**Kick-off: tracked bomb disposal robot**

A regional police bomb squad wants a small tracked robot to approach a suspect object, look at it, pick it up and carry it clear while the operator stays under cover. He works by radio and video. We expect to build ten a year.

**The job**
- Grip a grenade-sized object, up to 70 mm across and 1 kg, from the floor at least 200 mm ahead of the tracks. It must not be dropped if power fails.
- Give a camera view from at least 1 m above the floor.
- Drive at 0.3 m/s or more, climb 20° ramps and cross 100 mm kerbs. If power or radio fails, it stays where it is, also on a ramp.
- Have a stop button on the vehicle. The operator keeps his picture after a stop.

**Size and mass**
- No wider than 450 mm, for aisles and train doors.
- Folded for the van: at most 1.2 m long and 750 mm high, arm included.
- Aim for 30 kg. Two people lift it, so 40 kg is the ceiling.

**Power and surroundings**
- It runs on the squad's 12 V, 12 Ah sealed lead battery, 151 x 98 x 95 mm, which is changed in the field without tools.
- At least 20 minutes of continuous driving per battery.
- Rain, mud and dust are normal.

**Cost and making**
This is a middle-priced product. The squad accepts that one may be lost, so it must be repairable with stock parts. Our maker is a small metalworking shop with one welder and a few fitters. Ten a year will not pay for moulds or dies, and whatever is bought must come from catalogues.

---

### What the job asks of the machine
Three poses set the geometry: folded under 750 mm, looking from 1 m, and gripping on the floor ahead of the tracks. The head carries about 6.6 kg: boom and gripper 2.4, head parts 1.6, half the lift's links 1.6 and the payload 1. I size the drives for a 34 kg robot, in case the 30 kg aim slips.

### Raising the arm without moving it forward
A two-section mast with 480 mm of travel and 100 mm of overlap stands about 850 mm high when closed on a 273 mm deck, so it fails the folded height. A swinging mast of 640 mm has fewer joints, but folded flat it puts the boom's root 640 mm fore or aft.

A scissor keeps its head above its fixed front foot at every height. One cross would need 900 mm links on a 573 mm deck, so I stack two crosses of 450 mm links, with a half cross on top. From 10 to 45° the head rises 900 x (sin 45 − sin 10) = 480 mm.

Each rising link is one 40 x 20 x 1.5 steel tube, and each falling link is a pair of 4 mm S355 bars outside it. The stack is only 50.5 mm wide over the bars. Every pivot is a stainless sleeve clamped between two bars, two head plates or the carriage's cheeks, turning in two dry bushes.

### Driving the lift
The rear foot slides on two 10 mm rods. At 10° it needs 2 x 65 N / tan 10° = 737 N, or about 950 N with friction (an estimate). A Tr12 x 2 screw, turned at 150 rpm by a 2 N m gear motor, moves it at 5 mm/s and is rated at 2,000 N there. Its shallow thread holds the load without power. A double-row angular bearing takes the thrust.

### A boom that works downward
A fixed boom long enough for the floor would make the folded robot about 1.3 m long, so the boom telescopes by 250 mm: a 25 mm tube inside a 32 mm one. Even with all 2.4 kg of boom and the payload at the jaws, 3.4 x 9.81 x 0.65 m = 22 N m bends the inner tube at its collar, under 30 MPa in the grooved section, where 6061-T6 yields at about 240 MPa.

- **Pitch:** the same pessimistic load asks 3.4 x 9.81 x 0.744 = 25 N m. A 300 N actuator on its shortest lever of 134 mm gives 40 N m.
- **Telescope:** the weight along the boom stays under 35 N and friction in the guides adds about 70 N, while the Tr8 x 2 screw drive is rated at 200 N.
- **Camera tilt:** even 25 mm off its axis, the camera's 174 g would ask only 0.04 N m of a micro servo rated at 0.06 N m.

The boom lies over the scissor's apex, which keeps the stack narrow. Its tail would meet the apex at 1.5°, so pitch starts 3° below the head link. The boom therefore never points level.

### Holding a grenade
Two fingers swing on cranks pulled by an M6 screw and nut. The drive gives 4 N m on both fingers together, or 4 / 2 / 0.07 = 29 N on each side. The thread locks itself, so the grip survives a power cut. The jaw tips turn in by 40° and close behind a 70 mm body, so shape holds it as well as friction. Thrust bearings on both sides of the screw's collar keep axial load off the motor.

### Tracks from a belt catalogue
A moulded track needs a mould for twenty belts a year. An endless HTD 8M timing belt with welded cleats is bought to length: 232 teeth, 1,856 mm. Each wheel is two halves, so an end mill reaches the teeth between the flanges. Eight road wheels on four bogies spread the weight over 557 mm, and the front wheel sits 225 mm up so that the track meets a kerb on its slope.

On a 20° ramp the robot needs 114 N plus about 33 N of rolling drag. Two sprockets of 43.3 mm pitch radius at 5 N m give 231 N. At 85 rpm the speed is 85/60 x 272 mm = 0.39 m/s. The worm gears do not lock, so each motor has a spring brake worth 0.5 x 50 = 25 N m at the sprocket.

The front wheel hangs on a lever with a sprung turnbuckle. The spring is preloaded by 26 mm at about 25 N/mm, or 645 N. By estimate the lever then stands firm up to 395 N in the track, above the drive's 346 N peak, and gives way only to stones and knocks.

### A hull for a brake and a welder
The hull is 2 mm 5052 sheet, with 6 mm side frames where the running gear hangs. In steel its 7 kg would become about 20 kg. Floor and rear wall are one bent strip, nose and front wall another. Bushed bores and most threads are finished after welding, so distortion does not matter there.

Plates are laser cut, with precise holes drilled in jigs. Wheels, pins and housings are turned and milled, so their features face one or two set-ups. The few awkward covers, the lift motor's housing and the camera's yoke are printed in nylon, which needs no mould. Motors, bearings, actuator, cameras and radio are catalogue items. The lead screws are stock threads whose ends the shop turns, and a board house makes the control board to our drawing.

### Wires that survive the motion
One 8 mm trunk cable plugs into the deck, climbs the links in clips and branches inside a sealed cap on the boom's tail. A coiled lead follows the telescope. Head video has its own cable, with a curled length that pays out as the lift rises. The stop button opens a contactor ahead of the motors only, so radio and video stay on.

### Building and servicing it
The hull is welded and painted first. Bogies, levers, drives and tracks follow, then the deck, the lift from its feet upward, and the boom as a bench-built unit. The electronics sit on a belly plate that comes out downward. The battery slides out behind a door with four thumb screws, and fuses are changed from outside.

### Check against the brief
The release of the model that follows waits for the squad's answer on the tracks, the board and the nylon parts, but not for the answers on the mass, where 30 kg is only an aim, and on the jaws' height, as the brief asks only for the floor.

- **Floor pick, 200 mm ahead:** met. With links at 20°, telescope out and boom 54° below level, the jaws' lower corner is about 1 mm off the floor and their middle 254 mm ahead. The stretched coiled lead may brush the lamp in this pose, which is to be tested.
- **1 kg, 70 mm, held without power:** met by calculation for clean jaws. The open tips stand about 89 mm apart, and 2 x 29 N of grip carry 9.8 N from a friction coefficient of 0.17 up, where dry rubber gives about 0.5. Muddy jaws are to be tested.
- **Camera at 1 m:** met, 1.18 m, looking 3° below level at full tilt.
- **Speed:** met, 0.39 m/s. **20° ramp and holding on it:** pull (147 of 231 N) and brakes (114 N of 2 x 25 / 0.0433 = 1,155 N) suffice; grip, and the stop when the radio is lost, are to be tested.
- **100 mm kerb:** to be tested.
- **Stop button, picture kept:** met.
- **Radio and video from cover:** both are fitted, but their range through walls is to be tested.
- **Width:** met, 403 mm over the wheel screws. **Folded:** met, about 1,100 mm long over the trunk cable's loop and 650 mm high.
- **Mass:** the 30 kg aim is probably missed, as my sum is about 34 kg. The 40 kg ceiling is met. I ask the squad whether 34 kg will do, which is 17 kg for each of the two people who lift it.
- **Battery fit and change without tools:** met. With its terminal cover the battery is 98 x 103 mm and passes a 132 x 106 mm doorway, and its leads plug on. **20 minutes:** about half an hour estimated, to be tested.
- **Rain and dirt:** gaskets, seals and glands protect the hull, but the lift motor's cover and the gripper's screw have no seals of their own, and the lift's screw and rods lie bare on the deck; to be tested, and bellows added if grit stops the lift. The cover, its cable's grommet, the lamp in front and the housing behind are bedded in sealant, and the gap round the gripper screw's neck is packed with waterproof grease at assembly and at each service.
- **Ten a year without moulds or dies:** met. **Catalogue parts only:** missed for the tracks, whose cleats are welded on to order, and for the control board and the sintered nylon parts, which are made to drawing. Lead screws and a boom screw's nut machined to order would miss it too, so the shop turns the screws' ends and that nut itself, from stock screws and acetal bar, which a bought Tr8 x 2 tap threads. For the tracks, the board and the nylon parts, I ask the squad whether a spare set bought with each robot will do. **Price:** not costed; parts and hours are to be summed before release.

Weak spots that stay open:
- The jaws rise to 585 mm at most, so the robot cannot clear a table or a car boot. I ask the squad whether the floor alone will do.
- The jaw tips come within a few millimetres of the floor only close to the pose above. The controller limits steep pitch to keep the arm off the lamp, so the operator places the jaws by driving.
- The tracks have no encoders, so steering straight by eye is to be tried.
- Only a current limit keeps a raised lift that jams under something fixed from bending its links: 3,000 N x sin 45° x 225 mm = 477 N m is about twice what the tube bears. The controller therefore limits the drive to 1.25 A / sin of the links' angle, and to 5.3 A at most. At 45° that is 1.8 A, or about 1,000 N and 159 N m, two thirds of what the tube bears. After switching on, the limit stays at 1.8 A until the lift has found its lower end switch. A jam on purpose has to prove this limit on the first robot, before it is handed over.

design.py (build123d, millimetres) builds the pieces and their assembly, and ends with product, the parts list, where each made piece names the folder of its shop programs. Its other words: bodies: what moves as one, the first standing still; joins: how the copies of a body hold; joints: a tree, each at 0 in the pose drawn; stops: copies that meet at the end of a range; loops: pins that close a linkage; couples: gears, screws, belts and cables; rolls: how it runs on the floor; springs: their two ends; cables: drawn only; order: each copy with the way it comes from, and how far; show: about six seconds of the product at work; along: threaded on before the wire is fixed; yearly: how many are made in a year; spec: the ratings, loads, sizes and flows of such a product; drives: what moves each axis; tools: tool points with their payload. Part 1 of 5:

FILE: design.py
"""Tracked bomb disposal robot with a scissor lift, a telescopic boom and a two-jaw gripper. X forward, Y left, Z up."""

import math
import re
from collections import defaultdict
from contextlib import contextmanager

from build123d import *


# Hull
SHEET, BEND_R = 2, 2
HULL_Y = 134  # outer face of a side
INSIDE_Y = HULL_Y - SHEET
REAR_X, FRONT_X, CHIN_X, HOOD_X = -368, 205, 220, 251
FLOOR_Z, LIP_Z, HOOD_Z, TOP_Z = 62, 92, 195, 270
NOSE = (285, 160)
LIP = (CHIN_X + (NOSE[0] - CHIN_X) * (LIP_Z - FLOOR_Z) / (NOSE[1] - FLOOR_Z), LIP_Z)
PAN_LINE = [(REAR_X, TOP_Z), (REAR_X, FLOOR_Z), (CHIN_X, FLOOR_Z), LIP]  # outer face of the floor pan
NOSE_LINE = [LIP, NOSE, (HOOD_X, HOOD_Z), (FRONT_X, HOOD_Z), (FRONT_X, TOP_Z)]
FRAME_T, SILL_Z, HORN_Z = 6, 106, 208
FRAME_Y = HULL_Y + FRAME_T
RIM_T, RIM_W = 8, 16
FOAM_T, GASKET_T = 1.5, 1  # a gasket as cut, and squeezed down to the washers in its holes
TONGUE_X, TONGUE_Y = 128, 44  # the rim's pad under the lift's foot
DECK_Z = TOP_Z + GASKET_T + SHEET
DECK_SCREWS = [(REAR_X + 10 + k * (FRONT_X - REAR_X - 20) / 6, s * (INSIDE_Y - RIM_W / 2)) for k in range(7) for s in (-1, 1)]
SWITCH_AT, STUB_AERIAL_AT, WHIP_AT = (-232, -85), (-172, -85), (22, -105)
TRUNK_AT, STOP_AT = (-10, 102), (-255, 98)
BREATHER_Z = 240  # in the rear wall
GLAND_Z, GLAND_YS = 228, (0, 60, 100)  # in the front wall
PANEL_HOLE, M16_HOLE, M12_HOLE, AERIAL_HOLE = 22.3, 16.2, 12.2, 6.5
CLEAR = {3: 3.4, 4: 4.5, 5: 5.5, 6: 6.6, 8: 8.5, 10: 10.5}  # clearance holes
CLINCH = {4: (5.4, 7.9), 5: (6.4, 8.7)}  # hole and outside of a clinch nut
STANDOFF_HOLE = {3: 4.2, 4: 7.1}
TIGHT, SNUG = 0.02, 0.01  # the seats of dowels and of bearings are this much under size
PITCH = {3: 0.5, 4: 0.7, 5: 0.8, 6: 1, 8: 1.25, 10: 1.5}

# The battery slides in through a door in the rear wall, and the fuses stand beside that door
DOOR_T, DOOR_FOAM_T, DOOR_GAP = 4, 6, 4  # the door, and its gasket as cut and squeezed down to the spacers in its holes
DOOR_X, DOOR_Z, DOORWAY, DOOR_LAP = REAR_X - DOOR_GAP, 131, (132, 106), (16, 10)
DOOR_SCREWS = [(a * (DOORWAY[0] + DOOR_LAP[0]) / 2, b * (DOORWAY[1] / 2 - 10)) for a in (-1, 1) for b in (-1, 1)]
BATTERY, BATTERY_PLAY = (151, 98, 95), 1  # sealed lead block of 12 V, 12 Ah
PAD, PAD_GAP = (60, 14, 6), 4  # foam at both ends of the battery, and the gap into which the door squeezes it
RUNNER, RUNNER_WALL, RUNNER_L, RUNNER_Y = 15, 1.5, 140, 36
BATTERY_X, BATTERY_Z = DOOR_X + PAD_GAP + BATTERY[0] / 2, FLOOR_Z + SHEET + RUNNER
TAB_X, TAB_Y = BATTERY[0] / 2 - 20, 30
RAIL, RAIL_L = 30, 72
STRAP_X, STRAP_W, STRAP_FOOT, STRAP_LIP = -313, 40, 16, 10  # one strap hooks over each of the battery's top edges, well outside the line of its tabs
STRAP_HALF, STRAP_H = BATTERY[1] / 2 + BATTERY_PLAY, RUNNER + BATTERY[2] + BATTERY_PLAY
STRAP_LINE = [(-STRAP_HALF - STRAP_FOOT, 0), (-STRAP_HALF, 0), (-STRAP_HALF, STRAP_H), (STRAP_LIP - STRAP_HALF, STRAP_H)]
TAB_COVER, TAB_TUNNEL = (26, 8), (18, 6.5, 20)  # the terminal cover's length and height; its tunnels' width and height, and where they begin
PANEL_Y, PANEL_ZS, PANEL_DEPTH, LANE_Y = 102, (95, 125, 155), 40, 88
PANEL_SOCKET = (20, 6, 16, 22, 11)  # collar, its height, thread, depth and bore
SOCKET_AT, CHARGE_FUSE, BREAKER_AT = ((-PANEL_Y, z) for z in PANEL_ZS)
LIFT_FUSE, ARM_FUSE, CONTROL_FUSE = ((PANEL_Y, z) for z in PANEL_ZS)
FUSES = (CHARGE_FUSE, LIFT_FUSE, ARM_FUSE, CONTROL_FUSE)

# The electronics stand on a belly plate, and come out downward with it
HATCH_X, HATCH_Y, HATCH_LEDGE, HATCH_LAP = (-52, 114), 116, 8, 15
BELLY_X = (HATCH_X[0] - HATCH_LEDGE, HATCH_X[1] + HATCH_LEDGE)
BELLY_SCREWS = [(BELLY_X[0] + i * (BELLY_X[1] - BELLY_X[0]) / 2, (2 * k / 3 - 1) * (HATCH_Y + HATCH_LEDGE)) for i in range(3) for k in range(4) if i != 1 or k in (0, 3)]
BELLY_Z = FLOOR_Z - GASKET_T - SHEET
TRAY_X, TRAY, STANDOFF_H = 32, (156, 224), 8
TRAY_SCREWS = [(a * (TRAY[0] / 2 - 8), b * (TRAY[1] / 2 - 8)) for a in (-1, 1) for b in (-1, 1)]
BOARD, BOARD_AT = (100, 80, 1.6), (-12, -54)
BOARD_HOLES = [(a * (BOARD[0] / 2 - 5), b * (BOARD[1] / 2 - 5)) for a in (-1, 1) for b in (-1, 1)]
SOCKETS = {"power": (41, 18), "lift": (20, 31), "trunk": (-14, 31), "lift driver": (22, 15), "receiver": (-43, -14), "tracks": (22, -34), "video": (43, -20)}  # on the board
MODULES = {  # place on the tray, then length, width and height of the case; each has an ear at both ends of its width
    "Track driver": ((-24, 58), (76, 56, 22)),
    "Contactor": ((50, 68), (30, 30, 32)),
    "Lift driver": ((44, 14), (56, 32, 16)),
    "Radio receiver": ((-24, 3), (44, 14, 16)),
    "Video transmitter": ((58, -52), (26, 50, 14)),
}
EAR, EAR_T = 9, 3

# Running gear; the teeth follow HTD 8M, whose smallest wheel has 22 of them, and a cleat stands behind every second one
BELT_PITCH, BELT_TEETH, BELT_W = 8, 232, 40
BELT_LAND, BELT_BACK = 0.7, 1.4  # the belt's inner and outer face, from its pitch line
TOOTH, CLEAT = (2.7, 2.45, 3.4), (3, 2.2, 6)  # half width at the root, radius or half width at the tip, height
GROOVE_R, GROOVE_DEPTH, TIP_R = 2.7, 3.6, 0.8
END_X, END_Z, END_D, END_TEETH = 325, 225, 100, 34
ROAD_D, ROAD_TEETH = 78, 28
END_R, ROAD_R = (n * BELT_PITCH / math.tau for n in (END_TEETH, ROAD_TEETH))
ROAD_Z = ROAD_R + BELT_BACK + CLEAT[2]
TRACK_Y, HALF_W, FLANGE_T = 176, 24, 3.5
END_RECESS, ROAD_RECESS = (62, 6), (38, 3)
ROAD_POCKET, IDLER_POCKET, SPROCKET_POCKET = (14, 26, 18), (21, 34, 14), (14, 35, 14)  # lightening rings: radii and depth
ROAD_DOWEL_R, END_DOWEL_R, DOWEL_DEPTH = 29, 37, 8.5
ROAD_BEARING, END_BEARING = (8, 22, 7), (15, 35, 11)  # 608 and 6202
ROAD_SEAT = HALF_W - ROAD_RECESS[1] - ROAD_BEARING[2]
END_FACE = HALF_W - END_RECESS[1]
END_SEAT = END_FACE - END_BEARING[2]
CAP_D, CAP_T = 38, 5.5
BOGIE_XS, BOGIE_Z, BOGIE_HALF, BOGIE_T = (-259, 126), 92, 86, 8
BOGIE_Y, BOGIE_DROP = FRAME_Y + 1.5, BOGIE_Z - ROAD_Z
# The track's pull holds each bogie level, with a stop on its outer axle against a lug of the side frame; a bump lifts the inner wheel against the track's spring
BOGIE_ROCK, OUTER_AXLE_XS = 7.7, (BOGIE_XS[0] - BOGIE_HALF, BOGIE_XS[1] + BOGIE_HALF)
STOP_R, STOP_THROW, STOP_TAIL, LUG_W = 12, 2, 22, 20  # the stop is an eccentric, which is turned by its tail until both wheels bear
# Each bogie and each idler lever carries a pin, which turns in two bushes in a boss of the side frame
BOGIE_BUSH, BOGIE_BOSS_D, BOGIE_BOSS_L, BOGIE_PAD_D = (12, 14, 9, 20), 22, 32, 36
PIN_D, PIN_COLLAR, PIN_GROOVE, PIN_TAIL, STUB_L = 11.96, 3, (11.5, 1.1), 2.5, 22
KEY_SOCKET = (5.05, 6, 5.2, 8)  # takes a 5 mm key, which holds a pin while its nut is turned: width and depth of the hexagon, and of its pilot hole
PIN_CLIP = 1.2  # from a bush's flange to the circlip: a shim ring and the end play
BOGIE_BOSS_Y = BOGIE_Y - PIN_COLLAR - 1 - BOGIE_BOSS_L  # its inner end
LEVER_AT, LEVER_EYE, LEVER_Y = (293, 174), (254, 146), BOGIE_Y + BOGIE_T
STAY_Y, STAY_T, STAY_LEG, STAY_TOE = 118, 4, 42, 4  # a stay ties each lever's boss to the nose: its inner face, thickness, reach from the fold, and radius at its toes
LEVER_RECOIL = -10  # gives 10 mm of track, which is what both bogies ask
PIVOTS = [(x, BOGIE_Z) for x in BOGIE_XS] + [LEVER_AT]
ANCHOR_AT, ANCHOR_D, ANCHOR_TAP = (-78, 185), 16, (8, 17)
BUCKLE_D, BUCKLE_WALL, BUCKLE_L, BUCKLE_NECK, BUCKLE_FLANGE = 25, 2, 220, 29, 4
ROD_END_H, ROD_END_B, ROD_END_BALL, FRONT_EYE = 42, 12, 15.9, (36, 16)  # the front eye's length, and the depth of its thread
# The turnbuckle's front end is a plunger, which a recoil spring of 25 N/mm holds against its stop with 645 N. The track is set to 200 N.
# The idler stands rigid up to 395 N in the track, which is more than the drive's peak pull of 346 N, and gives way only to a stone or a knock
SPRING = dict(wire=4, outer=20, active_coils=22, free_length=142, fitted_length=116)
PLUNGER_D, PLUNGER_GUIDE, PLUNGER_NOSE, PLUNGER_HEAD = 10, (22, 12), (16, 8), 6  # the guide and its nose: diameter and length
PLUNGER_SEAT = BUCKLE_L - BUCKLE_FLANGE - 3 - PLUNGER_GUIDE[1]  # the guide's inner face, from the tube's rear end
BUCKLE_SPAN = math.dist(ANCHOR_AT, LEVER_EYE)
PLUNGER_OUT = round(math.dist(ANCHOR_AT, tuple(Vector(LEVER_AT) + (Vector(LEVER_EYE) - Vector(LEVER_AT)).rotate(Axis.Z, -LEVER_RECOIL))[:2]) - BUCKLE_SPAN, 1)
PLUNGER_STOP, PLUNGER_TIP = PLUNGER_GUIDE[1] + PLUNGER_NOSE[1], 50  # from that face
PLUNGER_RELIEF = (6.4, (PLUNGER_STOP + 1.2, PLUNGER_STOP + 3.6))  # the thread's relief; the land behind it centres the washer
# Track drive
HOUSING_D, HOUSING_IN, HOUSING_OUT, SPIGOT_D, HOUSING_PCD = 62, 94, 150, 42, 52
HOUSING_WAIST, HOUSING_FLANGE = 44, 7
OUTER_SEAT, INNER_SEAT = 131.5, 112
SHAFT_IN, SHAFT_END_D, SEAL = 52, 11, (20, 35, 7)
WORM_BOX, WORM_W, WORM_OFFSET = 70, 46, 25
WORM_Y = HOUSING_IN - WORM_W / 2
HUB_KEY, MOTOR_KEY = (25, 5, 3, 2.3), (20, 4, 2.5, 1.8)  # DIN 6885: length, width, depth in shaft and in hub
DRIVE_BOLTS = [(a * HOUSING_PCD / math.sqrt(8), b * HOUSING_PCD / math.sqrt(8)) for a in (-1, 1) for b in (-1, 1)]

# Scissor lift
LINK, LINK_ANGLE = 450, 25
LINK_RANGE = (10, 45)
LINK_W, LINK_H, LINK_WALL, LINK_END = 40, 20, 1.5, 11
BAR_T, BOSS_D, PIVOT_HOLE = 4, 16, 6.2
BUSH = (10, 12, 9, 18)  # bore, outside, length, flange
BAR_Y = LINK_W / 2 + 1.25
JOURNAL_D = 9.96
FOOT_X, FOOT_Z, SCREW_Z = 145, 318, 296
FOOT_RISE = FOOT_Z - SCREW_Z
SPAN, STAGE = LINK * math.cos(math.radians(LINK_ANGLE)), LINK * math.sin(math.radians(LINK_ANGLE))
LIFT_RANGE = [SPAN - LINK * math.cos(math.radians(a)) for a in LINK_RANGE]
CLIP_XS, TOP_CLIP_X, CLIP_Y, CLIP_RISE = (-150, 140), 35, 11, 6.5
# Lift base and drive
BASE_Z, BASE_TOP, BASE_Y = DECK_Z - SCREW_Z, 10, 39
ROD_D, ROD_Y, ROD_SOCKET = 10, 28, 10
BLOCK_X, BLOCK_BOSS_X, BLOCK_BOSS_Y, BLOCK_EAR_X, BLOCK_EAR_T = (-17, 40), 16, 25, 3, 10
BLOCK_SCREWS = [(x, s * 32) for x in (13, 33) for s in (-1, 1)]
NOSE_SCREWS = [(a * 19, b * 17) for a in (-1, 1) for b in (-1, 1)]
THRUST_BEARING, THRUST_X = (10, 30, 14), 22  # 3200
TAIL_X, TAIL_T, TAIL_SCREW_Y = -359, 14, 14
CARRIAGE_X, CARRIAGE_LOW, NUT_WALL_X = (-36, 22), -14, -16
LIFT_NUT, NUT_SCREW_Y = (20, 20, 35, 4), 13.5  # body diameter and length, flange width and thickness
LIFT_SCREW_D, LIFT_LEAD = 12, 2
BUFFER_T, COLLAR_T, SENSOR_GAP = 3, 10, 1
SENSOR_XS = (FOOT_X - SPAN + LIFT_RANGE[0] + CARRIAGE_X[0] + 3, FOOT_X - SPAN + LIFT_RANGE[1] + CARRIAGE_X[1] - 3)
LIFT_MOTOR = dict(d=42, gear=41.5, can=67, shaft=8, out=22, boss=25, pcd=35, screw=4, deep=8)
LIFT_MOTOR_X, COUPLING_L = 45, 25
# Lift motor's housing, cover and lamp, from the foot block's front face
BALL, BALL_R, BALL_DIMPLE = (43, 19), 33, (9, 4)
COVER_D, COVER_WALL, COVER_X, COVER_L, COVER_LAP = 66, 1.5, 77, 80, 10
LAMP_D, LAMP_L, LAMP_SCREW_ANGLES = 70, 26, (135, 45)

# Head and boom; sizes along the boom count from its pivot
BOOM_AHEAD, BOOM_RISE, BOOM_ANGLE = 28, 26, 9
BOOM_RANGE = (3, 38)  # below the head link; the boom's tail lies over the scissor's apex and would meet it at 1.5, so the arm works downward, on the ground
OUTER_D, OUTER_WALL, OUTER_X = 32, 2, (-323, 73)
INNER_D, INNER_WALL, INNER_X = 25, 2.5, (-296, 280)
STROKE, PISTON_SCREW_X, MAGNET_X, MAGNET = 250, -287, -279, (6, 3)
GUIDE_KEY, GUIDE_X, GUIDE_DEPTH = (18, 6, 4.2), 59, 1.2  # under the collar; it runs in a groove along the inner tube's underside
REED, REED_XS = (6, 24), (MAGNET_X - 4, MAGNET_X + STROKE + 4)  # a reed is blind to a pole that faces its middle, so each middle lies beyond the magnet's travel
CLAMP_X, CLAMP_SCREW_XS, CLAMP_SCREW_Z, CLAMP_SLIT = (-10, 36), (16, 29), -23, 1.5
COLLAR_D, COLLAR_X, COLLAR_SCREW_X = 40, (48, 93), 60
TAIL_D, TAIL_FRONT, TAIL_L, TAIL_PLATE_T = 52, -295, 86, 5
TAIL_SEAT, TAIL_BEARING, TAIL_PCD = 41, (6, 19, 6), 44  # 626
TAIL_PIN_X = -306
TAIL_MOTOR = dict(d=36, gear=33, can=57, shaft=8, out=20, boss=22, pcd=28, screw=3, deep=7)
TAIL_MOTOR_X = TAIL_FRONT - TAIL_L - TAIL_PLATE_T
BOOM_COUPLING_X = TAIL_MOTOR_X + 9 + COUPLING_L  # its front end
KEY_HOLE_X, KEY_HOLE = BOOM_COUPLING_X - 4.5, 8
TAIL_CAP_X, CAP_NECK, CAP_RING_X, CAP_RING = (-458, -536), (40, 10), -472, (35.5, 2)  # its neck is slit for a band clamp, and has an O-ring behind it
GLAND_BOSS_D, TRUNK_X, TRUNK_BOSS, BRANCH_X, BRANCH_BOSS = 22, -516, 27, -510, 38
GLAND_CORE = 14.5  # sintered at this size, and tapped M16x1.5
BRANCH_WAYS, TWIN_HOLE = (Vector(3, -2, -4).normalized(), Vector(3, 4, -1).normalized()), (4.2, 2.8)
BOOM_SCREW_D, BOOM_LEAD, PISTON_L, PISTON_SPIGOT = 8, 2, 24, 24
EYE_X, EYE_W, EYE_PIN = -185, 15, (10, 16, 8, 13, 16, 7)  # the pin is a shoulder screw to ISO 7379
TRUNNION_X, TRUNNION_R, TRUNNION_BUSH, TRUNNION_SEAT = -160, 17, (12, 14, 7, 20), 15.5
ARM_W, ARM_WALL, ARM_EAR, PITCH_ARM, COLLAR_ARM = 22, 4, (20, 11), 54, 36
ACTUATOR_Y = BAR_Y + BAR_T + 1 + COLLAR_ARM
ACTUATOR_D, ACTUATOR_Z, ACTUATOR_ROD = 38, (-104, 25), 16
# Couplers, ties and tape on the boom's leads
COUPLER_D, COUPLER_L, WRAP_L, TIE_W, TIE_T = 13, 42, 24, 3.6, 1
YOKE_D, YOKE_TIE_X, MOTOR_TIE_X, TUBE_TIE_X = OUTER_D + 7, -276, -425, REED_XS[1] - 8
ACTUATOR_COUPLER_ANGLE, TAIL_COUPLER_ANGLES = 195, (-22, 10)  # from the left side upward
VIDEO_D, VIDEO_ANGLES = 4, (60, -25)  # where the video cable lies in the ties on the motor and on the outer tube
GREY_D, TRUNK_D, TRUNK_WRAP = 8, 8, ((-48, 55, 322), (-5, 0, 2))  # each fitting on a lead has its middle and its direction
GREY_COUPLER, GREY_WRAP = ((-399, -22, -44), (14, -1, -2)), ((-297, -40, -55), (3, -1, 0))
GREY_TIES = [((-108, -92, -28), (6, 1, 1)), ((24, -40, -7), (10, 5, 4))]
TRUNK_TIES = {"Long trunk tie": ((-84, 60, -3), (-5, 0, 3)), "Short trunk tie": ((-222, 50, 10), (-9, -1, 0))}  # along the head
INNER_TIE_X = 227
COIL_COUPLER = ((106, -COLLAR_D / 2 - CLIP_RISE, CLIP_Y), (1, 0, 0))
CAMERA_D, CAMERA_L, CAMERA_Y, CAMERA_GLAND_Z, CAMERA_TILT = 55, 50, 28, 8, 45
HEAD_CAMERA, NOSE_CAMERA = (-252, 60), (294, GLAND_Z - CAMERA_GLAND_Z)
YOKE_SCREWS, YOKE_FLANGE = [(s * 16, -16) for s in (-1, 1)], 5
SERVO_Y, SERVO_EARS, HUB_T, TILT_PIN = 44, (8.6, -19.2), 5, (5, 8, 4, 8, 9, 4)
BRACKET_X, BRACKET_SCREWS = (212, 246), [(234, s * 16) for s in (-1, 1)]

# Gripper; its sizes count from the fingers' pivots
GRIP_X, FINGER_Y, FINGER_T = 424, 17, 10
SLEEVE_D, SLEEVE_COLLAR_D, SLEEVE_X, SLEEVE_COLLAR_L, CROSS_BOLT_X, LEAD_HOLE_X = 29, 33, (-166, -60), 36, -153, -139.5
HEAD_SPIGOT, HEAD_FLANGE, HEAD_TONGUE, GAP = 11, 4, 14, FINGER_T + 0.2
GRIP_MOTOR = dict(d=25, gear=23, can=27, encoder=12, shaft=4, out=12, boss=7, pcd=17, screw=3, deep=5, count=2)
HEAD_X, THRUST_PLATE_T = SLEEVE_X[1] - HEAD_SPIGOT, 3  # the head's rear face, and the plate between it and the motor
GRIP_MOTOR_X = HEAD_X - THRUST_PLATE_T
GRIP_PLATE_T, GRIP_BOLTS = 3, [(-47.5, s * 9) for s in (-1, 1)]
CRANK, CRANK_ANGLE, GRIP_LINK, LINK_SLOT = 12, 11, 15, 4
CRANK_PIN = (-CRANK * math.sin(math.radians(CRANK_ANGLE)), -CRANK * math.cos(math.radians(CRANK_ANGLE)))
NUT_PIN = (CRANK_PIN[0] - GRIP_LINK, FINGER_Y + CRANK_PIN[1])
GRIP_NUT, NUT_NOSE, NUT_SLOT = (27, 18.5), 4, 8.5
GRIP_SCREW_TIP = NUT_PIN[0] + NUT_NOSE - GRIP_NUT[0] + 12
# The screw's collar runs between two thrust bearings F6-12M. The front one takes the grip and the rear one the stall on the open stop, 900 N at most,
# and the screw's end play is less than that of the motor's shaft, which carries torque only
THRUST_BALLS, GRIP_END_PLAY = (6, 12, 4.5), 0.1
GRIP_COLLAR_X = (HEAD_X + THRUST_BALLS[2] + GRIP_END_PLAY, SLEEVE_X[1] + HEAD_FLANGE - 0.5 - THRUST_BALLS[2])
GRIP_SCREW_TAIL, GRIP_SET_X = HEAD_X + 0.4, sum(GRIP_COLLAR_X) / 2
JAW_X, JAW_W, JAW_PAD_T, JAW_GAP = 70, 46, 3, 24  # a grenade's middle lies at JAW_X
JAW_REAR, JAW_BEND, JAW_TIP, JAW_TIP_ANGLE = 14, 76, 16, 40  # the tips turn in, and close behind a round body of up to 70 mm
JAW_LINE = [(JAW_REAR, 0), (JAW_BEND, 0), (JAW_BEND + JAW_TIP * math.cos(math.radians(JAW_TIP_ANGLE)), JAW_TIP * math.sin(math.radians(JAW_TIP_ANGLE)))]
JAW_PAD_L, TIP_PAD_L = JAW_BEND - JAW_REAR - 2.5, JAW_TIP - 3
JAW_SCREW_XS, FINGER_BAR, FINGER_L = (26, 52), 6, 60
FINGER_FACE = JAW_GAP / 2 + JAW_PAD_T + SHEET - FINGER_Y
JAW_RANGE, NUT_TRAVEL = (-1.95, 28), (-1, 5.8)  # the nut's pins end the opening in slots of the plates
STEADY_X, SLEEVE_TIE_X = -76, -163.5
GUARD_W = 12
GUARD_LINE = [(-162, -SLEEVE_COLLAR_D / 2), (-136, -SLEEVE_COLLAR_D / 2), (-104, -66), (-46, -50), (-32, -GAP / 2 - GRIP_PLATE_T), (-12, -GAP / 2 - GRIP_PLATE_T)]
GUARD_SCREW_X, PLUG_SCREW_AT = -19, (23, 37)

# Screw heads and nuts by thread: diameter or width across flats, height, and a head's socket or a lock nut's overall height
CAP_HEAD = {3: (5.5, 3, 2.5), 4: (7, 4, 3), 5: (8.5, 5, 4), 6: (10, 6, 5), 8: (13, 8, 6)}
BUTTON_HEAD = {3: (5.7, 1.65, 2), 4: (7.6, 2.2, 2.5), 5: (9.5, 2.75, 3), 8: (14, 4.4, 5)}
SUNK_HEAD = {3: (6.72, 1.86, 2), 6: (13.44, 3.72, 4)}
PAN_HEAD = {2.2: (4.2, 1.83, 1.5), 2.9: (5.5, 2.41, 2)}
LOCK_NUT = {4: (7, 3.2, 5), 6: (10, 5.2, 7), 8: (13, 6.8, 9.2), 10: (16, 8.4, 11.4)}
THIN_NUT = {3: (5.5, 1.5), 6: (10, 3), 8: (13, 4), 10: (16, 5)}
PANEL_NUT, PANEL_NUT_T = {12: 15, 16: 19, 22: 27}, 3
WASHER = {3: (3.2, 7, 0.5), 5: (5.3, 10, 1), 6: (6.4, 12, 1.6), 8: (8.4, 16, 1.6), 10: (10.5, 20, 2)}

BASE = (Align.CENTER, Align.CENTER, Align.MIN)
FORE, AFT, LEFT, RIGHT, UP, DOWN = Vector(1, 0, 0), Vector(-1, 0, 0), Vector(0, 1, 0), Vector(0, -1, 0), Vector(0, 0, 1), Vector(0, 0, -1)


# Sketches and small features that many pieces share


def polar(radius, angle):
    return radius * math.cos(math.radians(angle)), radius * math.sin(math.radians(angle))


def at(point, way=UP, across=None):
    """The place whose Z axis points along way."""
    return Location(Plane(point, x_dir=across or (LEFT if abs(Vector(way).X) > 0.9 else FORE), z_dir=way))


def turned_over(place, z=0):
    return place * Pos(0, 0, z) * Rot(180, 0, 0)


def half_section(*corners):
    """Half the section of a turned piece, from its corners (diameter, z) or (diameter, z, chamfer)."""
    points = [Vector(c[0] / 2, 0, c[1]) for c in corners]
    outline = []
    for k, (corner, point) in enumerate(zip(corners, points)):
        sides = (points[k - 1], points[(k + 1) % len(points)])
        outline += [point + (side - point).normalized() * corner[2] for side in sides] if len(corner) > 2 else [point]
    return Face(Wire.make_polygon(outline))


def rounded_outline(*corners, plane=Plane.XY):
    """A flat outline from its corners (x, y) or (x, y, radius)."""
    face = Face(Wire.make_polygon([c[:2] for c in corners]))
    for x, y, radius in (c for c in corners if len(c) > 2):
        face = face.fillet_2d(radius, [face.vertices().sort_by_distance((x, y, 0))[0]])
    return plane * (face if face.normal_at().Z > 0 else -face)


def web(*discs):
    """The outline drawn taut round discs (x, y, radius), given anticlockwise."""
    angles = [math.degrees(math.atan2(b[1] - a[1], b[0] - a[0]) - math.acos((a[2] - b[2]) / math.dist(a[:2], b[:2]))) for a, b in zip(discs, discs[1:] + discs[:1])]
    edges = []
    for k, (a, b) in enumerate(zip(discs, discs[1:] + discs[:1])):
        start, end = angles[k - 1], angles[k - 1] + (angles[k] - angles[k - 1]) % 360
        rim = [Vector(a[:2]) + Vector(polar(a[2], t)) for t in (start, (start + end) / 2, end)]
        edges += [Edge.make_three_point_arc(*rim), Edge.make_line(rim[2], Vector(b[:2]) + Vector(polar(b[2], end)))]
    return Face(Wire(edges))


def bent_section(line, side=1, plane=Plane.XZ):
    """The section of a bent sheet; line is one face of it, and the metal lies to its left (side 1) or right (side -1)."""
    points = [Vector(p) for p in line]
    ways = [(b - a).normalized() for a, b in zip(points, points[1:])]
    face, back = [], []
    for point, a, b in zip(points, ways[:1] + ways, ways + ways[-1:]):
        behind = point + UP.cross(a + b) * (side * SHEET / (1 + a.dot(b)))
        turn = a.cross(b).Z * side
        radii = [[], []] if abs(turn) < 1e-6 else [[BEND_R + SHEET], [BEND_R]][:: 1 if turn > 0 else -1]
        face.append((point.X, point.Y, *radii[0]))
        back.append((behind.X, behind.Y, *radii[1]))
    return rounded_outline(*face, *back[::-1], plane=plane)


def holes(diameter, *places, mouth=None):
    """Through holes at the given places; mouth is the diameter of a countersink."""
    with Locations(*places):
        if mouth:
            CounterSinkHole(diameter / 2, mouth / 2, counter_sink_angle=90)
        else:
            Cylinder(diameter / 2, 4 * LINK, mode=Mode.SUBTRACT)


def blind_holes(diameter, depth, *places):
    """Flat-bottomed holes that go down from their places."""
    with Locations(*places):
        Cylinder(diameter / 2, depth, align=(Align.CENTER, Align.CENTER, Align.MAX), mode=Mode.SUBTRACT)


def tapped_holes(size, depth, *places):
    """Blind threads that go down from their places, with the pilot hole's run-out and point under them."""
    pilot, bottom = size - PITCH[size], depth + 2 * PITCH[size]
    with Locations(*places):
        add(Solid.revolve(half_section((0, 0), (size, 0), (size, -depth), (pilot, -depth), (pilot, -bottom), (0, -bottom - 0.3 * pilot)), 360, Axis.Z), mode=Mode.SUBTRACT)


def block(x, y, z, mode=Mode.ADD):
    """A box between the pairs of coordinates x, y and z."""
    with Locations((sum(x) / 2, sum(y) / 2, sum(z) / 2)):
        Box(abs(x[1] - x[0]), abs(y[1] - y[0]), abs(z[1] - z[0]), mode=mode)


def barrel(diameter, length, place=(0, 0, 0), mode=Mode.ADD):
    """A cylinder that stands on its place."""
    with Locations(place):
        Cylinder(diameter / 2, length, align=BASE, mode=mode)


def hexagon(flats, z):
    return Pos(0, 0, z) * Face(Wire.make_polygon([polar(flats / math.sqrt(3), a) for a in range(0, 360, 60)]))


def key_socket(place):
    """A hexagon socket that goes down from its place, with room for the broach's chips under it."""
    flats, depth, pilot, bottom = KEY_SOCKET
    with Locations(place):
        add(Solid.extrude(hexagon(flats, 0), DOWN * depth), mode=Mode.SUBTRACT)
        add(Solid.revolve(half_section((0, 0), (pilot + 1, 0), (pilot, -0.5), (pilot, -bottom), (0, -bottom - 0.3 * pilot)), 360, Axis.Z), mode=Mode.SUBTRACT)


def both(size):
    return -size, size


# Hull: welded from aluminium sheet, with a plate frame lapped on each side


def side_holes():
    """What passes through both a hull side and its frame."""
    holes(SPIGOT_D + 0.4, (-END_X, END_Z))
    holes(CLEAR[5], *[(-END_X + x, END_Z + z) for x, z in DRIVE_BOLTS])


def make_hull_side():
    outer = BEND_R + SHEET
    with BuildPart() as side:
        extrude(rounded_outline(PAN_LINE[0], *[(*p, outer) for p in PAN_LINE[1:3] + NOSE_LINE[1:3]], (*NOSE_LINE[3], BEND_R), NOSE_LINE[4]), SHEET)
        side_holes()
        holes(BOGIE_BOSS_D + 8, *[(x, BOGIE_Z) for x in BOGIE_XS])  # room for the bosses' seams
        holes(ANCHOR_D + 0.4, ANCHOR_AT)
    return side.part


def make_side_frame():
    with BuildPart() as frame:
        horn = [(309, 182, 12), (303, HORN_Z, 12), (255, HORN_Z, 4), (255, 161, 20), (206, SILL_Z, 10)]
        post = [(-310, SILL_Z, 10), (-310, 175, 20), (-294, 197, 20), (-294, TOP_Z, 3), (REAR_X, TOP_Z, 3)]
        rear, front = OUTER_AXLE_XS
        lug_z, rise = ROAD_Z + STOP_R, FLOOR_Z - ROAD_Z - STOP_R
        lugs = [[(x - LUG_W / 2 - rise, FLOOR_Z, 3), (x - LUG_W / 2, lug_z, 3), (x + LUG_W / 2, lug_z, 3), (x + LUG_W / 2 + rise, FLOOR_Z, 3)] for x in (rear + STOP_THROW, front - STOP_THROW)]
        extrude(rounded_outline((REAR_X, FLOOR_Z, 4), *lugs[0], *lugs[1][:3], (CHIN_X, FLOOR_Z, 4), *horn, *post), FRAME_T)
        for pivot in PIVOTS:
            barrel(BOGIE_PAD_D, FRAME_T, pivot)
        side_holes()
        holes(BOGIE_BOSS_D + 0.2, *PIVOTS)
    return frame.part


def hatch(lap=0):
    """The opening in the floor, or with a lap the outline of what covers it."""
    return Pos(sum(HATCH_X) / 2, 0) * RectangleRounded(HATCH_X[1] - HATCH_X[0] + 2 * lap, 2 * (HATCH_Y + lap), 6)


def doorway(lap=(0, 0)):
    """The opening in the rear wall, or with a lap the outline of what covers it."""
    return RectangleRounded(DOORWAY[0] + 2 * lap[0], DOORWAY[1] + 2 * lap[1], 6)


def on_rear_wall(y, z):
    return at((REAR_X, y, z), AFT)


def door_screw_places():
    return [on_rear_wall(y, DOOR_Z + z) for y, z in DOOR_SCREWS]


def make_floor_pan():
    opening, rear_opening = Pos(0, 0, FLOOR_Z) * hatch(), on_rear_wall(0, DOOR_Z) * doorway()
    with BuildPart() as pan:
        extrude(bent_section(PAN_LINE), INSIDE_Y, both=True)
        extrude(opening, SHEET, mode=Mode.SUBTRACT)
        extrude(rear_opening, -SHEET, mode=Mode.SUBTRACT)
        holes(CLINCH[5][0], *BELLY_SCREWS)
        blind_holes(CLINCH[5][0], SHEET, *door_screw_places())
        blind_holes(M12_HOLE, SHEET, on_rear_wall(0, BREATHER_Z), on_rear_wall(*BREAKER_AT))
        blind_holes(M16_HOLE, SHEET, *[on_rear_wall(*place) for place in (SOCKET_AT, *FUSES)])
    return pan.part


def make_battery_door():
    outline = doorway(DOOR_LAP)
    with BuildPart() as door:
        extrude(outline, DOOR_T)
        holes(6, *DOOR_SCREWS)
    return door.part


def make_door_gasket():
    outline = doorway(DOOR_LAP) - doorway()
    with BuildPart() as gasket:
        extrude(outline, DOOR_FOAM_T)
        holes(WASHER[5][1], *DOOR_SCREWS)
    return gasket.part


def make_belly_plate():
    outline = hatch(HATCH_LAP)
    with BuildPart() as plate:
        extrude(outline, SHEET)
        holes(6, *BELLY_SCREWS)
        holes(STANDOFF_HOLE[4], *[(TRAY_X + x, y) for x, y in TRAY_SCREWS])
    return plate.part


def make_belly_gasket():
    outline = hatch(HATCH_LAP) - hatch()
    with BuildPart() as gasket:
        extrude(outline, FOAM_T)
        holes(WASHER[5][1], *BELLY_SCREWS)
    return gasket.part


def make_nose():
    with BuildPart() as nose:
        extrude(bent_section(NOSE_LINE), INSIDE_Y, both=True)
        blind_holes(M12_HOLE, SHEET, *[at((FRONT_X, y, GLAND_Z), FORE) for y in GLAND_YS])
        blind_holes(CLINCH[4][0], SHEET, *[(x, y, HOOD_Z) for x, y in BRACKET_SCREWS])
    return nose.part


def deck_screw_places():
    return DECK_SCREWS + [(FOOT_X + x, y) for x, y in BLOCK_SCREWS] + [(TAIL_X, y) for y in both(TAIL_SCREW_Y)]


def rim_window():
    rear, front, side = REAR_X + SHEET + RIM_W, FRONT_X - SHEET - RIM_W, INSIDE_Y - RIM_W
    right = [(rear, -side, 8), (front, -side, 8), (front, -TONGUE_Y, 8), (TONGUE_X, -TONGUE_Y, 8)]
    return rounded_outline(*right, *[(x, -y, r) for x, y, r in right[::-1]])


def make_deck_rim():
    with BuildPart() as rim:
        block((REAR_X + SHEET, FRONT_X - SHEET), both(INSIDE_Y), (0, RIM_T))
        extrude(rim_window(), RIM_T, mode=Mode.SUBTRACT)
        holes(5, *deck_screw_places())
    return rim.part


def make_deck_gasket():
    with BuildPart() as gasket:
        block((REAR_X, FRONT_X), both(HULL_Y), (0, FOAM_T))
        extrude(rim_window(), FOAM_T, mode=Mode.SUBTRACT)
        holes(WASHER[5][1], *deck_screw_places())
    return gasket.part


def make_deck():
    with BuildPart() as deck:
        block((REAR_X, FRONT_X), both(HULL_Y), (0, SHEET))
        fillet(deck.edges().filter_by(Axis.Z), 2)
        holes(6, *deck_screw_places())
        holes(PANEL_HOLE, SWITCH_AT, STOP_AT)
        holes(AERIAL_HOLE, STUB_AERIAL_AT, WHIP_AT)
        holes(M16_HOLE, TRUNK_AT)
        holes(CLEAR[8], *[(x, ROD_Y) for x in SENSOR_XS])
    return deck.part


def make_bogie_boss():
    with BuildPart() as boss:
        revolve(half_section((BOGIE_BUSH[1], 0, 0.4), (BOGIE_BOSS_D, 0, 0.5), (BOGIE_BOSS_D, BOGIE_BOSS_L, 0.5), (BOGIE_BUSH[1], BOGIE_BOSS_L, 0.4)), Axis.Z)
    return boss.part


def make_boss_stay():
    """Sits astride the nose's fold; its origin is the idler lever's pivot."""
    chin, fold, hood = (Vector(corner) - Vector(LEVER_AT) for corner in NOSE_LINE[:3])
    toes = [fold + (end - fold).normalized() * STAY_LEG for end in (hood, chin)]
    outline = web((0, 0, BOGIE_PAD_D / 2), *[(toe.X, toe.Y, STAY_TOE) for toe in toes])
    nose = rounded_outline((chin.X, chin.Y), (fold.X, fold.Y, BEND_R + SHEET), (hood.X, hood.Y))
    with BuildPart() as stay:
        extrude(outline, STAY_T)
        extrude(nose, STAY_T, mode=Mode.SUBTRACT)
        holes(BOGIE_BOSS_D + 0.2, (0, 0))
    return stay.part


def make_anchor_bar():
    with BuildPart() as bar:
        revolve(half_section((0, -LEVER_Y), (ANCHOR_D, -LEVER_Y, 0.5), (ANCHOR_D, LEVER_Y, 0.5), (0, LEVER_Y)), Axis.Z)
        tapped_holes(*ANCHOR_TAP, at((0, 0, LEVER_Y)), at((0, 0, -LEVER_Y), DOWN))
    return bar.part


def make_battery_runner():
    with BuildPart() as runner:
        with BuildSketch(Plane.YZ):
            Rectangle(RUNNER, RUNNER)
            Rectangle(RUNNER - 2 * RUNNER_WALL, RUNNER - 2 * RUNNER_WALL, mode=Mode.SUBTRACT)
        extrude(amount=RUNNER_L / 2, both=True)
    return runner.part


def make_battery_rail():
    with BuildPart() as rail:
        block(both(RAIL_L / 2), (0, RAIL), (0, RAIL))
        block(both(RAIL_L), (SHEET, RAIL), (SHEET, RAIL), Mode.SUBTRACT)
    return rail.part


def make_battery_strap():
    with BuildPart() as strap:
        extrude(bent_section(STRAP_LINE), STRAP_W / 2, both=True)
    return strap.part


def make_terminal_cover():
    """Roofs both tabs, whose plugs go in from the sides. It stands higher than the straps, so the battery cannot go in the wrong way round."""
    (length, height), (width, clear, start), half = TAB_COVER, TAB_TUNNEL, BATTERY[1] / 2
    with BuildPart() as cover:
        Box(length, 2 * half, height, align=BASE)
        chamfer(cover.edges().group_by(Axis.Z)[-1].filter_by(Axis.Y), 1)
        for side in (-1, 1):
            block(both(width / 2), (side * start, side * half), (0, clear), Mode.SUBTRACT)
        block(both(width / 2), both(start - 3), (0, clear), Mode.SUBTRACT)
    return cover.part


def make_battery_pad():
    with BuildPart() as pad:
        Box(*PAD, align=BASE)
    return pad.part


def module_screws(name):
    (x, y), (_, width, _) = MODULES[name]
    return [(x, y + offset) for offset in both((width + EAR) / 2)]


def make_electronics_tray():
    with BuildPart() as tray:
        Box(*TRAY, SHEET, align=BASE)
        fillet(tray.edges().filter_by(Axis.Z), 5)
        holes(5, *TRAY_SCREWS)
        holes(STANDOFF_HOLE[3], *[(BOARD_AT[0] + x, BOARD_AT[1] + y) for x, y in BOARD_HOLES])
        holes(3, *[place for name in MODULES for place in module_screws(name)])
    return tray.part


def make_control_board():
    with BuildPart() as board:
        Box(*BOARD, align=BASE)
        holes(3.2, *BOARD_HOLES)
    return board.part


def bracket_cheek():
    """A cheek of the nose camera's bracket in x and z, from where its bend ends."""
    low, (x, z) = HOOD_Z + SHEET + BEND_R, NOSE_CAMERA
    return [(BRACKET_X[0], low), (BRACKET_X[1], low), (BRACKET_X[1], low + 6), (x + 10, z - 10, 8), (x + 10, z + 10, 8), (BRACKET_X[0], z + 4, 8)]


def make_camera_bracket():
    top = HOOD_Z + SHEET + BEND_R
    with BuildPart() as bracket:
        channel = [(-CAMERA_Y - SHEET, top + 1), (-CAMERA_Y - SHEET, HOOD_Z), (CAMERA_Y + SHEET, HOOD_Z), (CAMERA_Y + SHEET, top + 1)]
        extrude(bent_section(channel, plane=Plane.YZ.offset(BRACKET_X[0])), BRACKET_X[1] - BRACKET_X[0])
        for y in (CAMERA_Y, -CAMERA_Y - SHEET):
            extrude(rounded_outline(*bracket_cheek(), plane=Plane.XZ.offset(y)), SHEET)
        holes(CLEAR[4], *BRACKET_SCREWS, at((NOSE_CAMERA[0], 0, NOSE_CAMERA[1]), LEFT))
    return bracket.part


# Running gear: each wheel is two like halves, so that an end mill reaches the teeth between the flanges


def wheel_teeth(radius, count):
    """The toothed rim of the drum under a half wheel's flange: round grooves between rounded tips."""
    tip = radius - BELT_LAND
    with BuildSketch() as rim:
        Circle(tip)
        with PolarLocations(tip - GROOVE_DEPTH + GROOVE_R, count, 180 / count):
            Circle(GROOVE_R, mode=Mode.SUBTRACT)
        fillet([v for v in rim.vertices() if abs(Vector(v).length - tip) < 1e-3 and abs(v.Y) > 1e-3], TIP_R)
        Circle(tip - GROOVE_DEPTH - 1, mode=Mode.SUBTRACT)
    return rim.sketch


def ring_pocket(inner, outer, depth):
    """Lightens a half wheel from its mating face."""
    add(Solid.revolve(half_section((2 * inner, 0), (2 * outer, 0), (2 * outer, depth), (2 * inner, depth)), 360, Axis.Z), mode=Mode.SUBTRACT)


def make_road_wheel_half():
    drum, flange, floor = 2 * (ROAD_R - BELT_LAND - GROOVE_DEPTH - 0.5), HALF_W - FLANGE_T, HALF_W - ROAD_RECESS[1]
    hollow, teeth = 2 * ROAD_POCKET[1], wheel_teeth(ROAD_R, ROAD_TEETH)
    with BuildPart() as wheel:
        outside = [(hollow, 0), (drum, 0), (drum, flange), (ROAD_D, flange, 1), (ROAD_D, HALF_W, 0.5), (ROAD_RECESS[0], HALF_W, 0.5), (ROAD_RECESS[0], floor)]
        inside = [(ROAD_BEARING[1] - SNUG, floor, 0.5), (ROAD_BEARING[1] - SNUG, ROAD_SEAT), (19, ROAD_SEAT), (19, ROAD_SEAT - 3), (hollow, ROAD_SEAT - 3)]
        revolve(half_section(*outside, *inside), Axis.Z)
        extrude(teeth, flange)
        ring_pocket(*ROAD_POCKET)
        blind_holes(3 - TIGHT, DOWEL_DEPTH, *[at((x, 0, 0), DOWN) for x in both(ROAD_DOWEL_R)])
    return wheel.part


def end_wheel_half(pocket, *bore):
    drum, flange, teeth = 2 * (END_R - BELT_LAND - GROOVE_DEPTH - 0.5), HALF_W - FLANGE_T, wheel_teeth(END_R, END_TEETH)
    with BuildPart() as wheel:
        revolve(half_section((drum, 0), (drum, flange), (END_D, flange, 1), (END_D, HALF_W, 0.5), (END_RECESS[0], HALF_W, 1), (END_RECESS[0], END_FACE), *bore), Axis.Z)
        extrude(teeth, flange)
        ring_pocket(*pocket)
    return wheel.part


def make_idler_half():
    blank = end_wheel_half(IDLER_POCKET, (END_BEARING[1] - SNUG, END_FACE, 0.5), (END_BEARING[1] - SNUG, END_SEAT), (30, END_SEAT), (30, 0))
    with BuildPart() as wheel:
        add(blank)
        blind_holes(3 - TIGHT, DOWEL_DEPTH, *[at((x, 0, 0), DOWN) for x in both(END_DOWEL_R)])
    return wheel.part


def make_sprocket_half():
    blank = end_wheel_half(SPROCKET_POCKET, (END_BEARING[0], END_FACE, 0.5), (END_BEARING[0], 0))
    with BuildPart() as wheel:
        add(blank)
        block((0, END_BEARING[0] / 2 + HUB_KEY[3]), both(HUB_KEY[1] / 2), (0, HALF_W), Mode.SUBTRACT)
    return wheel.part


def make_hub_cap():
    with BuildPart() as cap:
        revolve(half_section((0, 0), (21, 0), (21, 0.5), (CAP_D, 0.5), (CAP_D, CAP_T, 1.5), (0, CAP_T)), Axis.Z)
        holes(CLEAR[6], (0, 0, CAP_T), mouth=SUNK_HEAD[6][0])
    return cap.part


def spacer(bore, diameter, length):
    with BuildPart() as tube:
        revolve(half_section((bore, 0), (diameter, 0, 0.3), (diameter, length, 0.3), (bore, length)), Axis.Z)
    return tube.part


def make_road_wheel_spacer():
    return spacer(8.2, 12, 2 * ROAD_SEAT)


def make_road_wheel_standoff():
    return spacer(8.2, 12, TRACK_Y - ROAD_SEAT - ROAD_BEARING[2] - BOGIE_Y - BOGIE_T)


def make_idler_spacer():
    return spacer(15.2, 20, 2 * END_SEAT)


def make_bogie_plate():
    with BuildPart() as plate:
        extrude(web((-BOGIE_HALF, -BOGIE_DROP, 11), (BOGIE_HALF, -BOGIE_DROP, 11), (0, 0, 16)), BOGIE_T)
        holes(10.2, (0, 0))
        holes(8.2, *[(x, -BOGIE_DROP) for x in both(BOGIE_HALF)])
    return plate.part


def make_bogie_stop():
    """The origin lies on the axle; the tail points along X."""
    with BuildPart() as cam:
        extrude(web((STOP_THROW, 0, STOP_R), (STOP_TAIL, 0, 4)), BOGIE_T)
        holes(8.2, (0, 0))
    return cam.part


def lever_holes():
    """The idler's axle and the turnbuckle's eye, from the lever's pivot."""
    return [(x - LEVER_AT[0], z - LEVER_AT[1]) for x, z in ((END_X, END_Z), LEVER_EYE)]


def make_idler_lever():
    axle, eye = lever_holes()
    with BuildPart() as lever:
        extrude(web((*eye, 10), (0, 0, 12), (*axle, 13)), BOGIE_T)
        holes(10.2, (0, 0), axle)
        holes(8, eye)
    return lever.part


def pin_tail(clip):
    """The corners of a pin's inner end, from its axis to the shoulder at which its circlip lies."""
    groove = clip - PIN_GROOVE[1]
    return [(0, groove - PIN_TAIL), (PIN_D, groove - PIN_TAIL, 0.8), (PIN_D, groove), (PIN_GROOVE[0], groove), (PIN_GROOVE[0], clip), (PIN_D, clip)]


def bogie_pin_clip():
    return BOGIE_BOSS_Y - 1 - PIN_CLIP - BOGIE_Y


def make_bogie_pin():
    """Z counts outward from the inner face of the plate that it is bolted to."""
    with BuildPart() as pin:
        stub = [(10, 0), (10, 3), (8, 3), (8, 6), (10, 6), (10, STUB_L, 1.1), (0, STUB_L)]
        revolve(half_section(*pin_tail(bogie_pin_clip()), (PIN_D, -PIN_COLLAR), (BOGIE_BUSH[3], -PIN_COLLAR, 0.3), (BOGIE_BUSH[3], 0, 0.3), *stub), Axis.Z)
        key_socket(at((0, 0, STUB_L)))
    return pin.part


def make_idler_axle():
    """Z counts from the lever's outer face."""
    collar, end = TRACK_Y - END_FACE - LEVER_Y, TRACK_Y + END_FACE - LEVER_Y - 0.5
    with BuildPart() as axle:
        stub = [(0, -STUB_L), (10, -STUB_L, 1.1), (10, -6), (8, -6), (8, -3), (10, -3), (10, 0)]
        revolve(half_section(*stub, (21, 0, 0.3), (21, collar, 0.3), (15, collar), (15, end, 0.8), (0, end)), Axis.Z)
        tapped_holes(6, 13, (0, 0, end))
        key_socket(at((0, 0, -STUB_L), DOWN))
    return axle.part


def make_drive_housing():
    """Z counts from the middle of the robot, as on the drive shaft."""
    seat, inner, outer = END_BEARING[1] - SNUG, HOUSING_IN + HOUSING_FLANGE, INSIDE_Y - HOUSING_FLANGE
    with BuildPart() as housing:
        waist = [(HOUSING_D, inner), (HOUSING_WAIST, inner), (HOUSING_WAIST, outer), (HOUSING_D, outer)]
        outside = [(SPIGOT_D, HOUSING_IN - 2, 0.5), (SPIGOT_D, HOUSING_IN), (HOUSING_D, HOUSING_IN, 0.5), *waist, (HOUSING_D, INSIDE_Y, 0.5), (SPIGOT_D, INSIDE_Y), (SPIGOT_D, HOUSING_OUT, 0.5)]
        inside = [(seat, HOUSING_OUT, 0.8), (seat, OUTER_SEAT), (30, OUTER_SEAT), (30, INNER_SEAT), (seat, INNER_SEAT), (seat, HOUSING_IN - 2, 0.8)]
        revolve(half_section(*outside, *inside), Axis.Z)
        holes(CLEAR[5], *DRIVE_BOLTS)
    return housing.part

def make_drive_shaft():
    clip, collar, hub = INNER_SEAT - END_BEARING[2] - 0.2, OUTER_SEAT + END_BEARING[2], TRACK_Y - END_FACE
    end, seat, slip = TRACK_Y + END_FACE - 0.5, END_BEARING[0] + 0.01, END_BEARING[0] - 0.02
    with BuildPart() as shaft:
        motor_end = [(0, SHAFT_IN), (SHAFT_END_D - 0.02, SHAFT_IN, 0.8), (SHAFT_END_D - 0.02, HOUSING_IN + 2), (seat, HOUSING_IN + 2, 0.8)]
        groove = [(seat, clip - 1.1), (14.3, clip - 1.1), (14.3, clip), (seat, clip)]
        revolve(half_section(*motor_end, *groove, (seat, collar), (SEAL[0], collar, 0.8), (SEAL[0], hub, 0.5), (slip, hub), (slip, end, 0.8), (0, end)), Axis.Z)
        for z, diameter, (length, width, depth, _) in ((TRACK_Y, END_BEARING[0], HUB_KEY), (WORM_Y, SHAFT_END_D, MOTOR_KEY)):
            with BuildSketch(Plane(at((diameter / 2 - depth, 0, z), FORE, UP))):
                SlotOverall(length, width)
            extrude(amount=depth + 1, mode=Mode.SUBTRACT)
        tapped_holes(6, 12, (0, 0, end))
    return shaft.part


def tube(diameter, wall, ends):
    """A stock tube along X."""
    with BuildPart() as stock:
        with BuildSketch(Plane.YZ.offset(ends[0])):
            Circle(diameter / 2)
            Circle(diameter / 2 - wall, mode=Mode.SUBTRACT)
        extrude(amount=ends[1] - ends[0])
    return stock.part


def make_turnbuckle_tube():
    """Z counts forward from its rear end; the front end is bored for the plunger's guide and its circlip."""
    bore, length, (seat, guide) = BUCKLE_D - 2 * BUCKLE_WALL, BUCKLE_L - BUCKLE_FLANGE, PLUNGER_GUIDE
    clip = PLUNGER_SEAT + guide + 1
    with BuildPart() as barrel_tube:
        mouth = [(seat, length, 0.3), (seat, clip), (seat + 1, clip), (seat + 1, clip - 1.1), (seat, clip - 1.1), (seat, PLUNGER_SEAT), (bore, PLUNGER_SEAT)]
        revolve(half_section((bore, 0), (BUCKLE_D, 0), (BUCKLE_D, length), *mouth), Axis.Z)
    return barrel_tube.part


def make_turnbuckle_end():
    """Z counts from the tube's end."""
    plug, tip = BUCKLE_D - 2 * BUCKLE_WALL - 0.2, BUCKLE_FLANGE + BUCKLE_NECK
    with BuildPart() as end:
        revolve(half_section((0, -6), (plug, -6, 0.5), (plug, 0), (BUCKLE_D, 0), (BUCKLE_D, BUCKLE_FLANGE), (14, 9), (14, tip, 0.5), (0, tip)), Axis.Z)
        tapped_holes(8, 20, (0, 0, tip))
    return end.part


def make_plunger():
    """Z counts forward from the guide's inner face. Its shank meets the spring's washer before the spring is solid; its nut draws the spring down, and is run home."""
    seat, shoulder = -WASHER[10][2] - SPRING["fitted_length"], -WASHER[10][2] - PLUNGER_OUT
    head, shank, rod = BUCKLE_D - 2 * BUCKLE_WALL - 0.5, SPRING["outer"] - 2 * SPRING["wire"] - 0.4, PLUNGER_D - 0.05
    with BuildPart() as plunger:
        neck, (start, end) = PLUNGER_RELIEF
        stud = [(rod, PLUNGER_STOP), (8, PLUNGER_STOP), (8, start), (neck, start), (neck, end), (8, end), (8, PLUNGER_TIP, 0.9), (0, PLUNGER_TIP)]
        revolve(half_section((0, seat - PLUNGER_HEAD), (head, seat - PLUNGER_HEAD, 0.5), (head, seat), (shank, seat), (shank, shoulder), (rod, shoulder), *stud), Axis.Z)
        key_socket(at((0, 0, seat - PLUNGER_HEAD), DOWN))
    return plunger.part


def make_plunger_guide():
    (diameter, length), bore = PLUNGER_GUIDE, PLUNGER_D + 0.1
    with BuildPart() as guide:
        revolve(half_section((bore, 0), (diameter - 0.1, 0), (diameter - 0.1, length), (PLUNGER_NOSE[0], length), (PLUNGER_NOSE[0], PLUNGER_STOP, 0.5), (bore, PLUNGER_STOP)), Axis.Z)
    return guide.part


def make_track_spring():
    with BuildPart() as spring:
        barrel(SPRING["outer"], SPRING["fitted_length"])
        holes(SPRING["outer"] - 2 * SPRING["wire"], (0, 0))
    return spring.part


# Scissor lift


def link_tube(pivots, clips, face):
    """A rectangular tube with round ends, bored for a boss at each pivot; the cable's clips screw to one wide face."""
    with BuildPart() as link:
        with BuildSketch(Plane.YZ):
            RectangleRounded(LINK_W, LINK_H, 2 * LINK_WALL)
            RectangleRounded(LINK_W - 2 * LINK_WALL, LINK_H - 2 * LINK_WALL, LINK_WALL, mode=Mode.SUBTRACT)
        extrude(amount=pivots[-1] + LINK_END, both=True)
        with BuildSketch(Plane.XZ):
            SlotCenterToCenter(2 * pivots[-1], 2 * LINK_END)
        extrude(amount=LINK_W, both=True, mode=Mode.INTERSECT)
        holes(BOSS_D + 0.1, *[at((x, 0, 0), LEFT) for x in pivots])
        blind_holes(2.3, 2 * LINK_WALL, *[at((x, CLIP_Y, face * LINK_H / 2), UP * face) for x in clips])
    return link.part


def make_link_tube():
    return link_tube((-LINK / 2, 0, LINK / 2), CLIP_XS, -1)


def make_top_link_tube():
    return link_tube(both(LINK / 4), [TOP_CLIP_X], 1)


def make_link_boss():
    with BuildPart() as boss:
        revolve(half_section((BUSH[1], 0, 0.4), (BOSS_D, 0, 0.3), (BOSS_D, LINK_W, 0.3), (BUSH[1], LINK_W, 0.4)), Axis.Z)
    return boss.part


def make_link_bar():
    with BuildPart() as bar:
        extrude(web((-LINK / 2, 0, LINK_H / 2), (LINK / 2, 0, LINK_H / 2)), BAR_T)
        holes(PIVOT_HOLE, (-LINK / 2, 0), (0, 0), (LINK / 2, 0))
    return bar.part


def make_head_plate():
    """X counts from the boom's pivot."""
    apex = -BOOM_AHEAD - LINK / 2
    with BuildPart() as plate:
        extrude(web((apex, 0, LINK_H / 2), (TRUNNION_X, 0, TRUNNION_R), (0, 0, LINK_H / 2), (TRUNNION_X, 0, TRUNNION_R)), BAR_T)
        holes(PIVOT_HOLE, *[(x, 0) for x in (apex, -BOOM_AHEAD, 0)])
        holes(TRUNNION_BUSH[1], (TRUNNION_X, 0))
    return plate.part


def make_pivot_sleeve():
    return spacer(PIVOT_HOLE, JOURNAL_D, 2 * BAR_Y)


def rod_sockets(x, way):
    bore = ROD_D + 0.02
    with Locations(*[at((x, y, 0), way) for y in both(ROD_Y)]):
        add(Solid.revolve(half_section((0, 0), (bore + 1, 0), (bore, -0.5), (bore, -ROD_SOCKET), (0, -ROD_SOCKET)), 360, Axis.Z), mode=Mode.SUBTRACT)


def make_foot_block():
    """The origin lies on the lift screw, under the front foot's pivot."""
    rear, front = BLOCK_X
    waist = [(-LINK_END, -LINK_W / 2), (BLOCK_BOSS_X, -LINK_W / 2, 4.5), (BLOCK_BOSS_X, -BLOCK_BOSS_Y), (front, -BLOCK_BOSS_Y)]
    body = [(rear, -BASE_Y), (BLOCK_EAR_X, -BASE_Y), (BLOCK_EAR_X, -BLOCK_BOSS_Y, 6.5), (front, -BLOCK_BOSS_Y)]
    with BuildPart() as foot:
        block(BLOCK_X, both(BASE_Y), (BASE_Z, BASE_Z + BLOCK_EAR_T))
        for half, top in ((body, BASE_TOP), (waist, -BASE_Z)):
            extrude(rounded_outline(*half, *[(x, -y, *r) for x, y, *r in half[::-1]], plane=Plane.XY.offset(BASE_Z)), top - BASE_Z)
        block(both(LINK_END), both(LINK_W / 2), (0, FOOT_RISE + LINK_H / 2))
        holes(BUSH[1], at((0, 0, FOOT_RISE), LEFT))
        holes(LIFT_SCREW_D + 2, at((0, 0, 0), FORE))
        blind_holes(THRUST_BEARING[1], front - THRUST_X, at((front, 0, 0), FORE))
        blind_holes(26, front - THRUST_X + 1, at((front, 0, 0), FORE))
        rod_sockets(rear, AFT)
        tapped_holes(4, 12, *[at((front, y, z), FORE) for y, z in NOSE_SCREWS])
        holes(CLEAR[5], *BLOCK_SCREWS)
    return foot.part


def make_tail_block():
    with BuildPart() as tail:
        block(both(TAIL_T / 2), both(BASE_Y), (BASE_Z, BASE_TOP))
        holes(10, at((0, 0, 0), FORE))
        rod_sockets(TAIL_T / 2, FORE)
        holes(CLEAR[5], *[(0, y) for y in both(TAIL_SCREW_Y)])
    return tail.part


def make_carriage():
    """The origin lies on the lift screw, under the rear foot's pivot."""
    rear, front = CARRIAGE_X
    with BuildPart() as carriage:
        block(CARRIAGE_X, both(BASE_Y), (CARRIAGE_LOW, BASE_TOP))
        block((rear, NUT_WALL_X), both(BASE_Y), (0, -CARRIAGE_LOW))
        for side in (-1, 1):
            block(both(LINK_H / 2 - 1), (side * BAR_Y, side * (BAR_Y + BAR_T)), (0, FOOT_RISE + LINK_H / 2))
        extrude(rounded_outline((NUT_WALL_X, -16, 6), (front, -16), (front, 16), (NUT_WALL_X, 16, 6)), 20, both=True, mode=Mode.SUBTRACT)
        blind_holes(LIFT_NUT[0] + 0.1, LIFT_NUT[1] + 1, at((rear, 0, 0), AFT))
        holes(BUSH[1], *[at((0, y, 0), FORE) for y in both(ROD_Y)])
        holes(PIVOT_HOLE, at((0, 0, FOOT_RISE), LEFT))
        tapped_holes(4, 10, *[at((rear, y, 0), AFT) for y in both(NUT_SCREW_Y)])
    return carriage.part
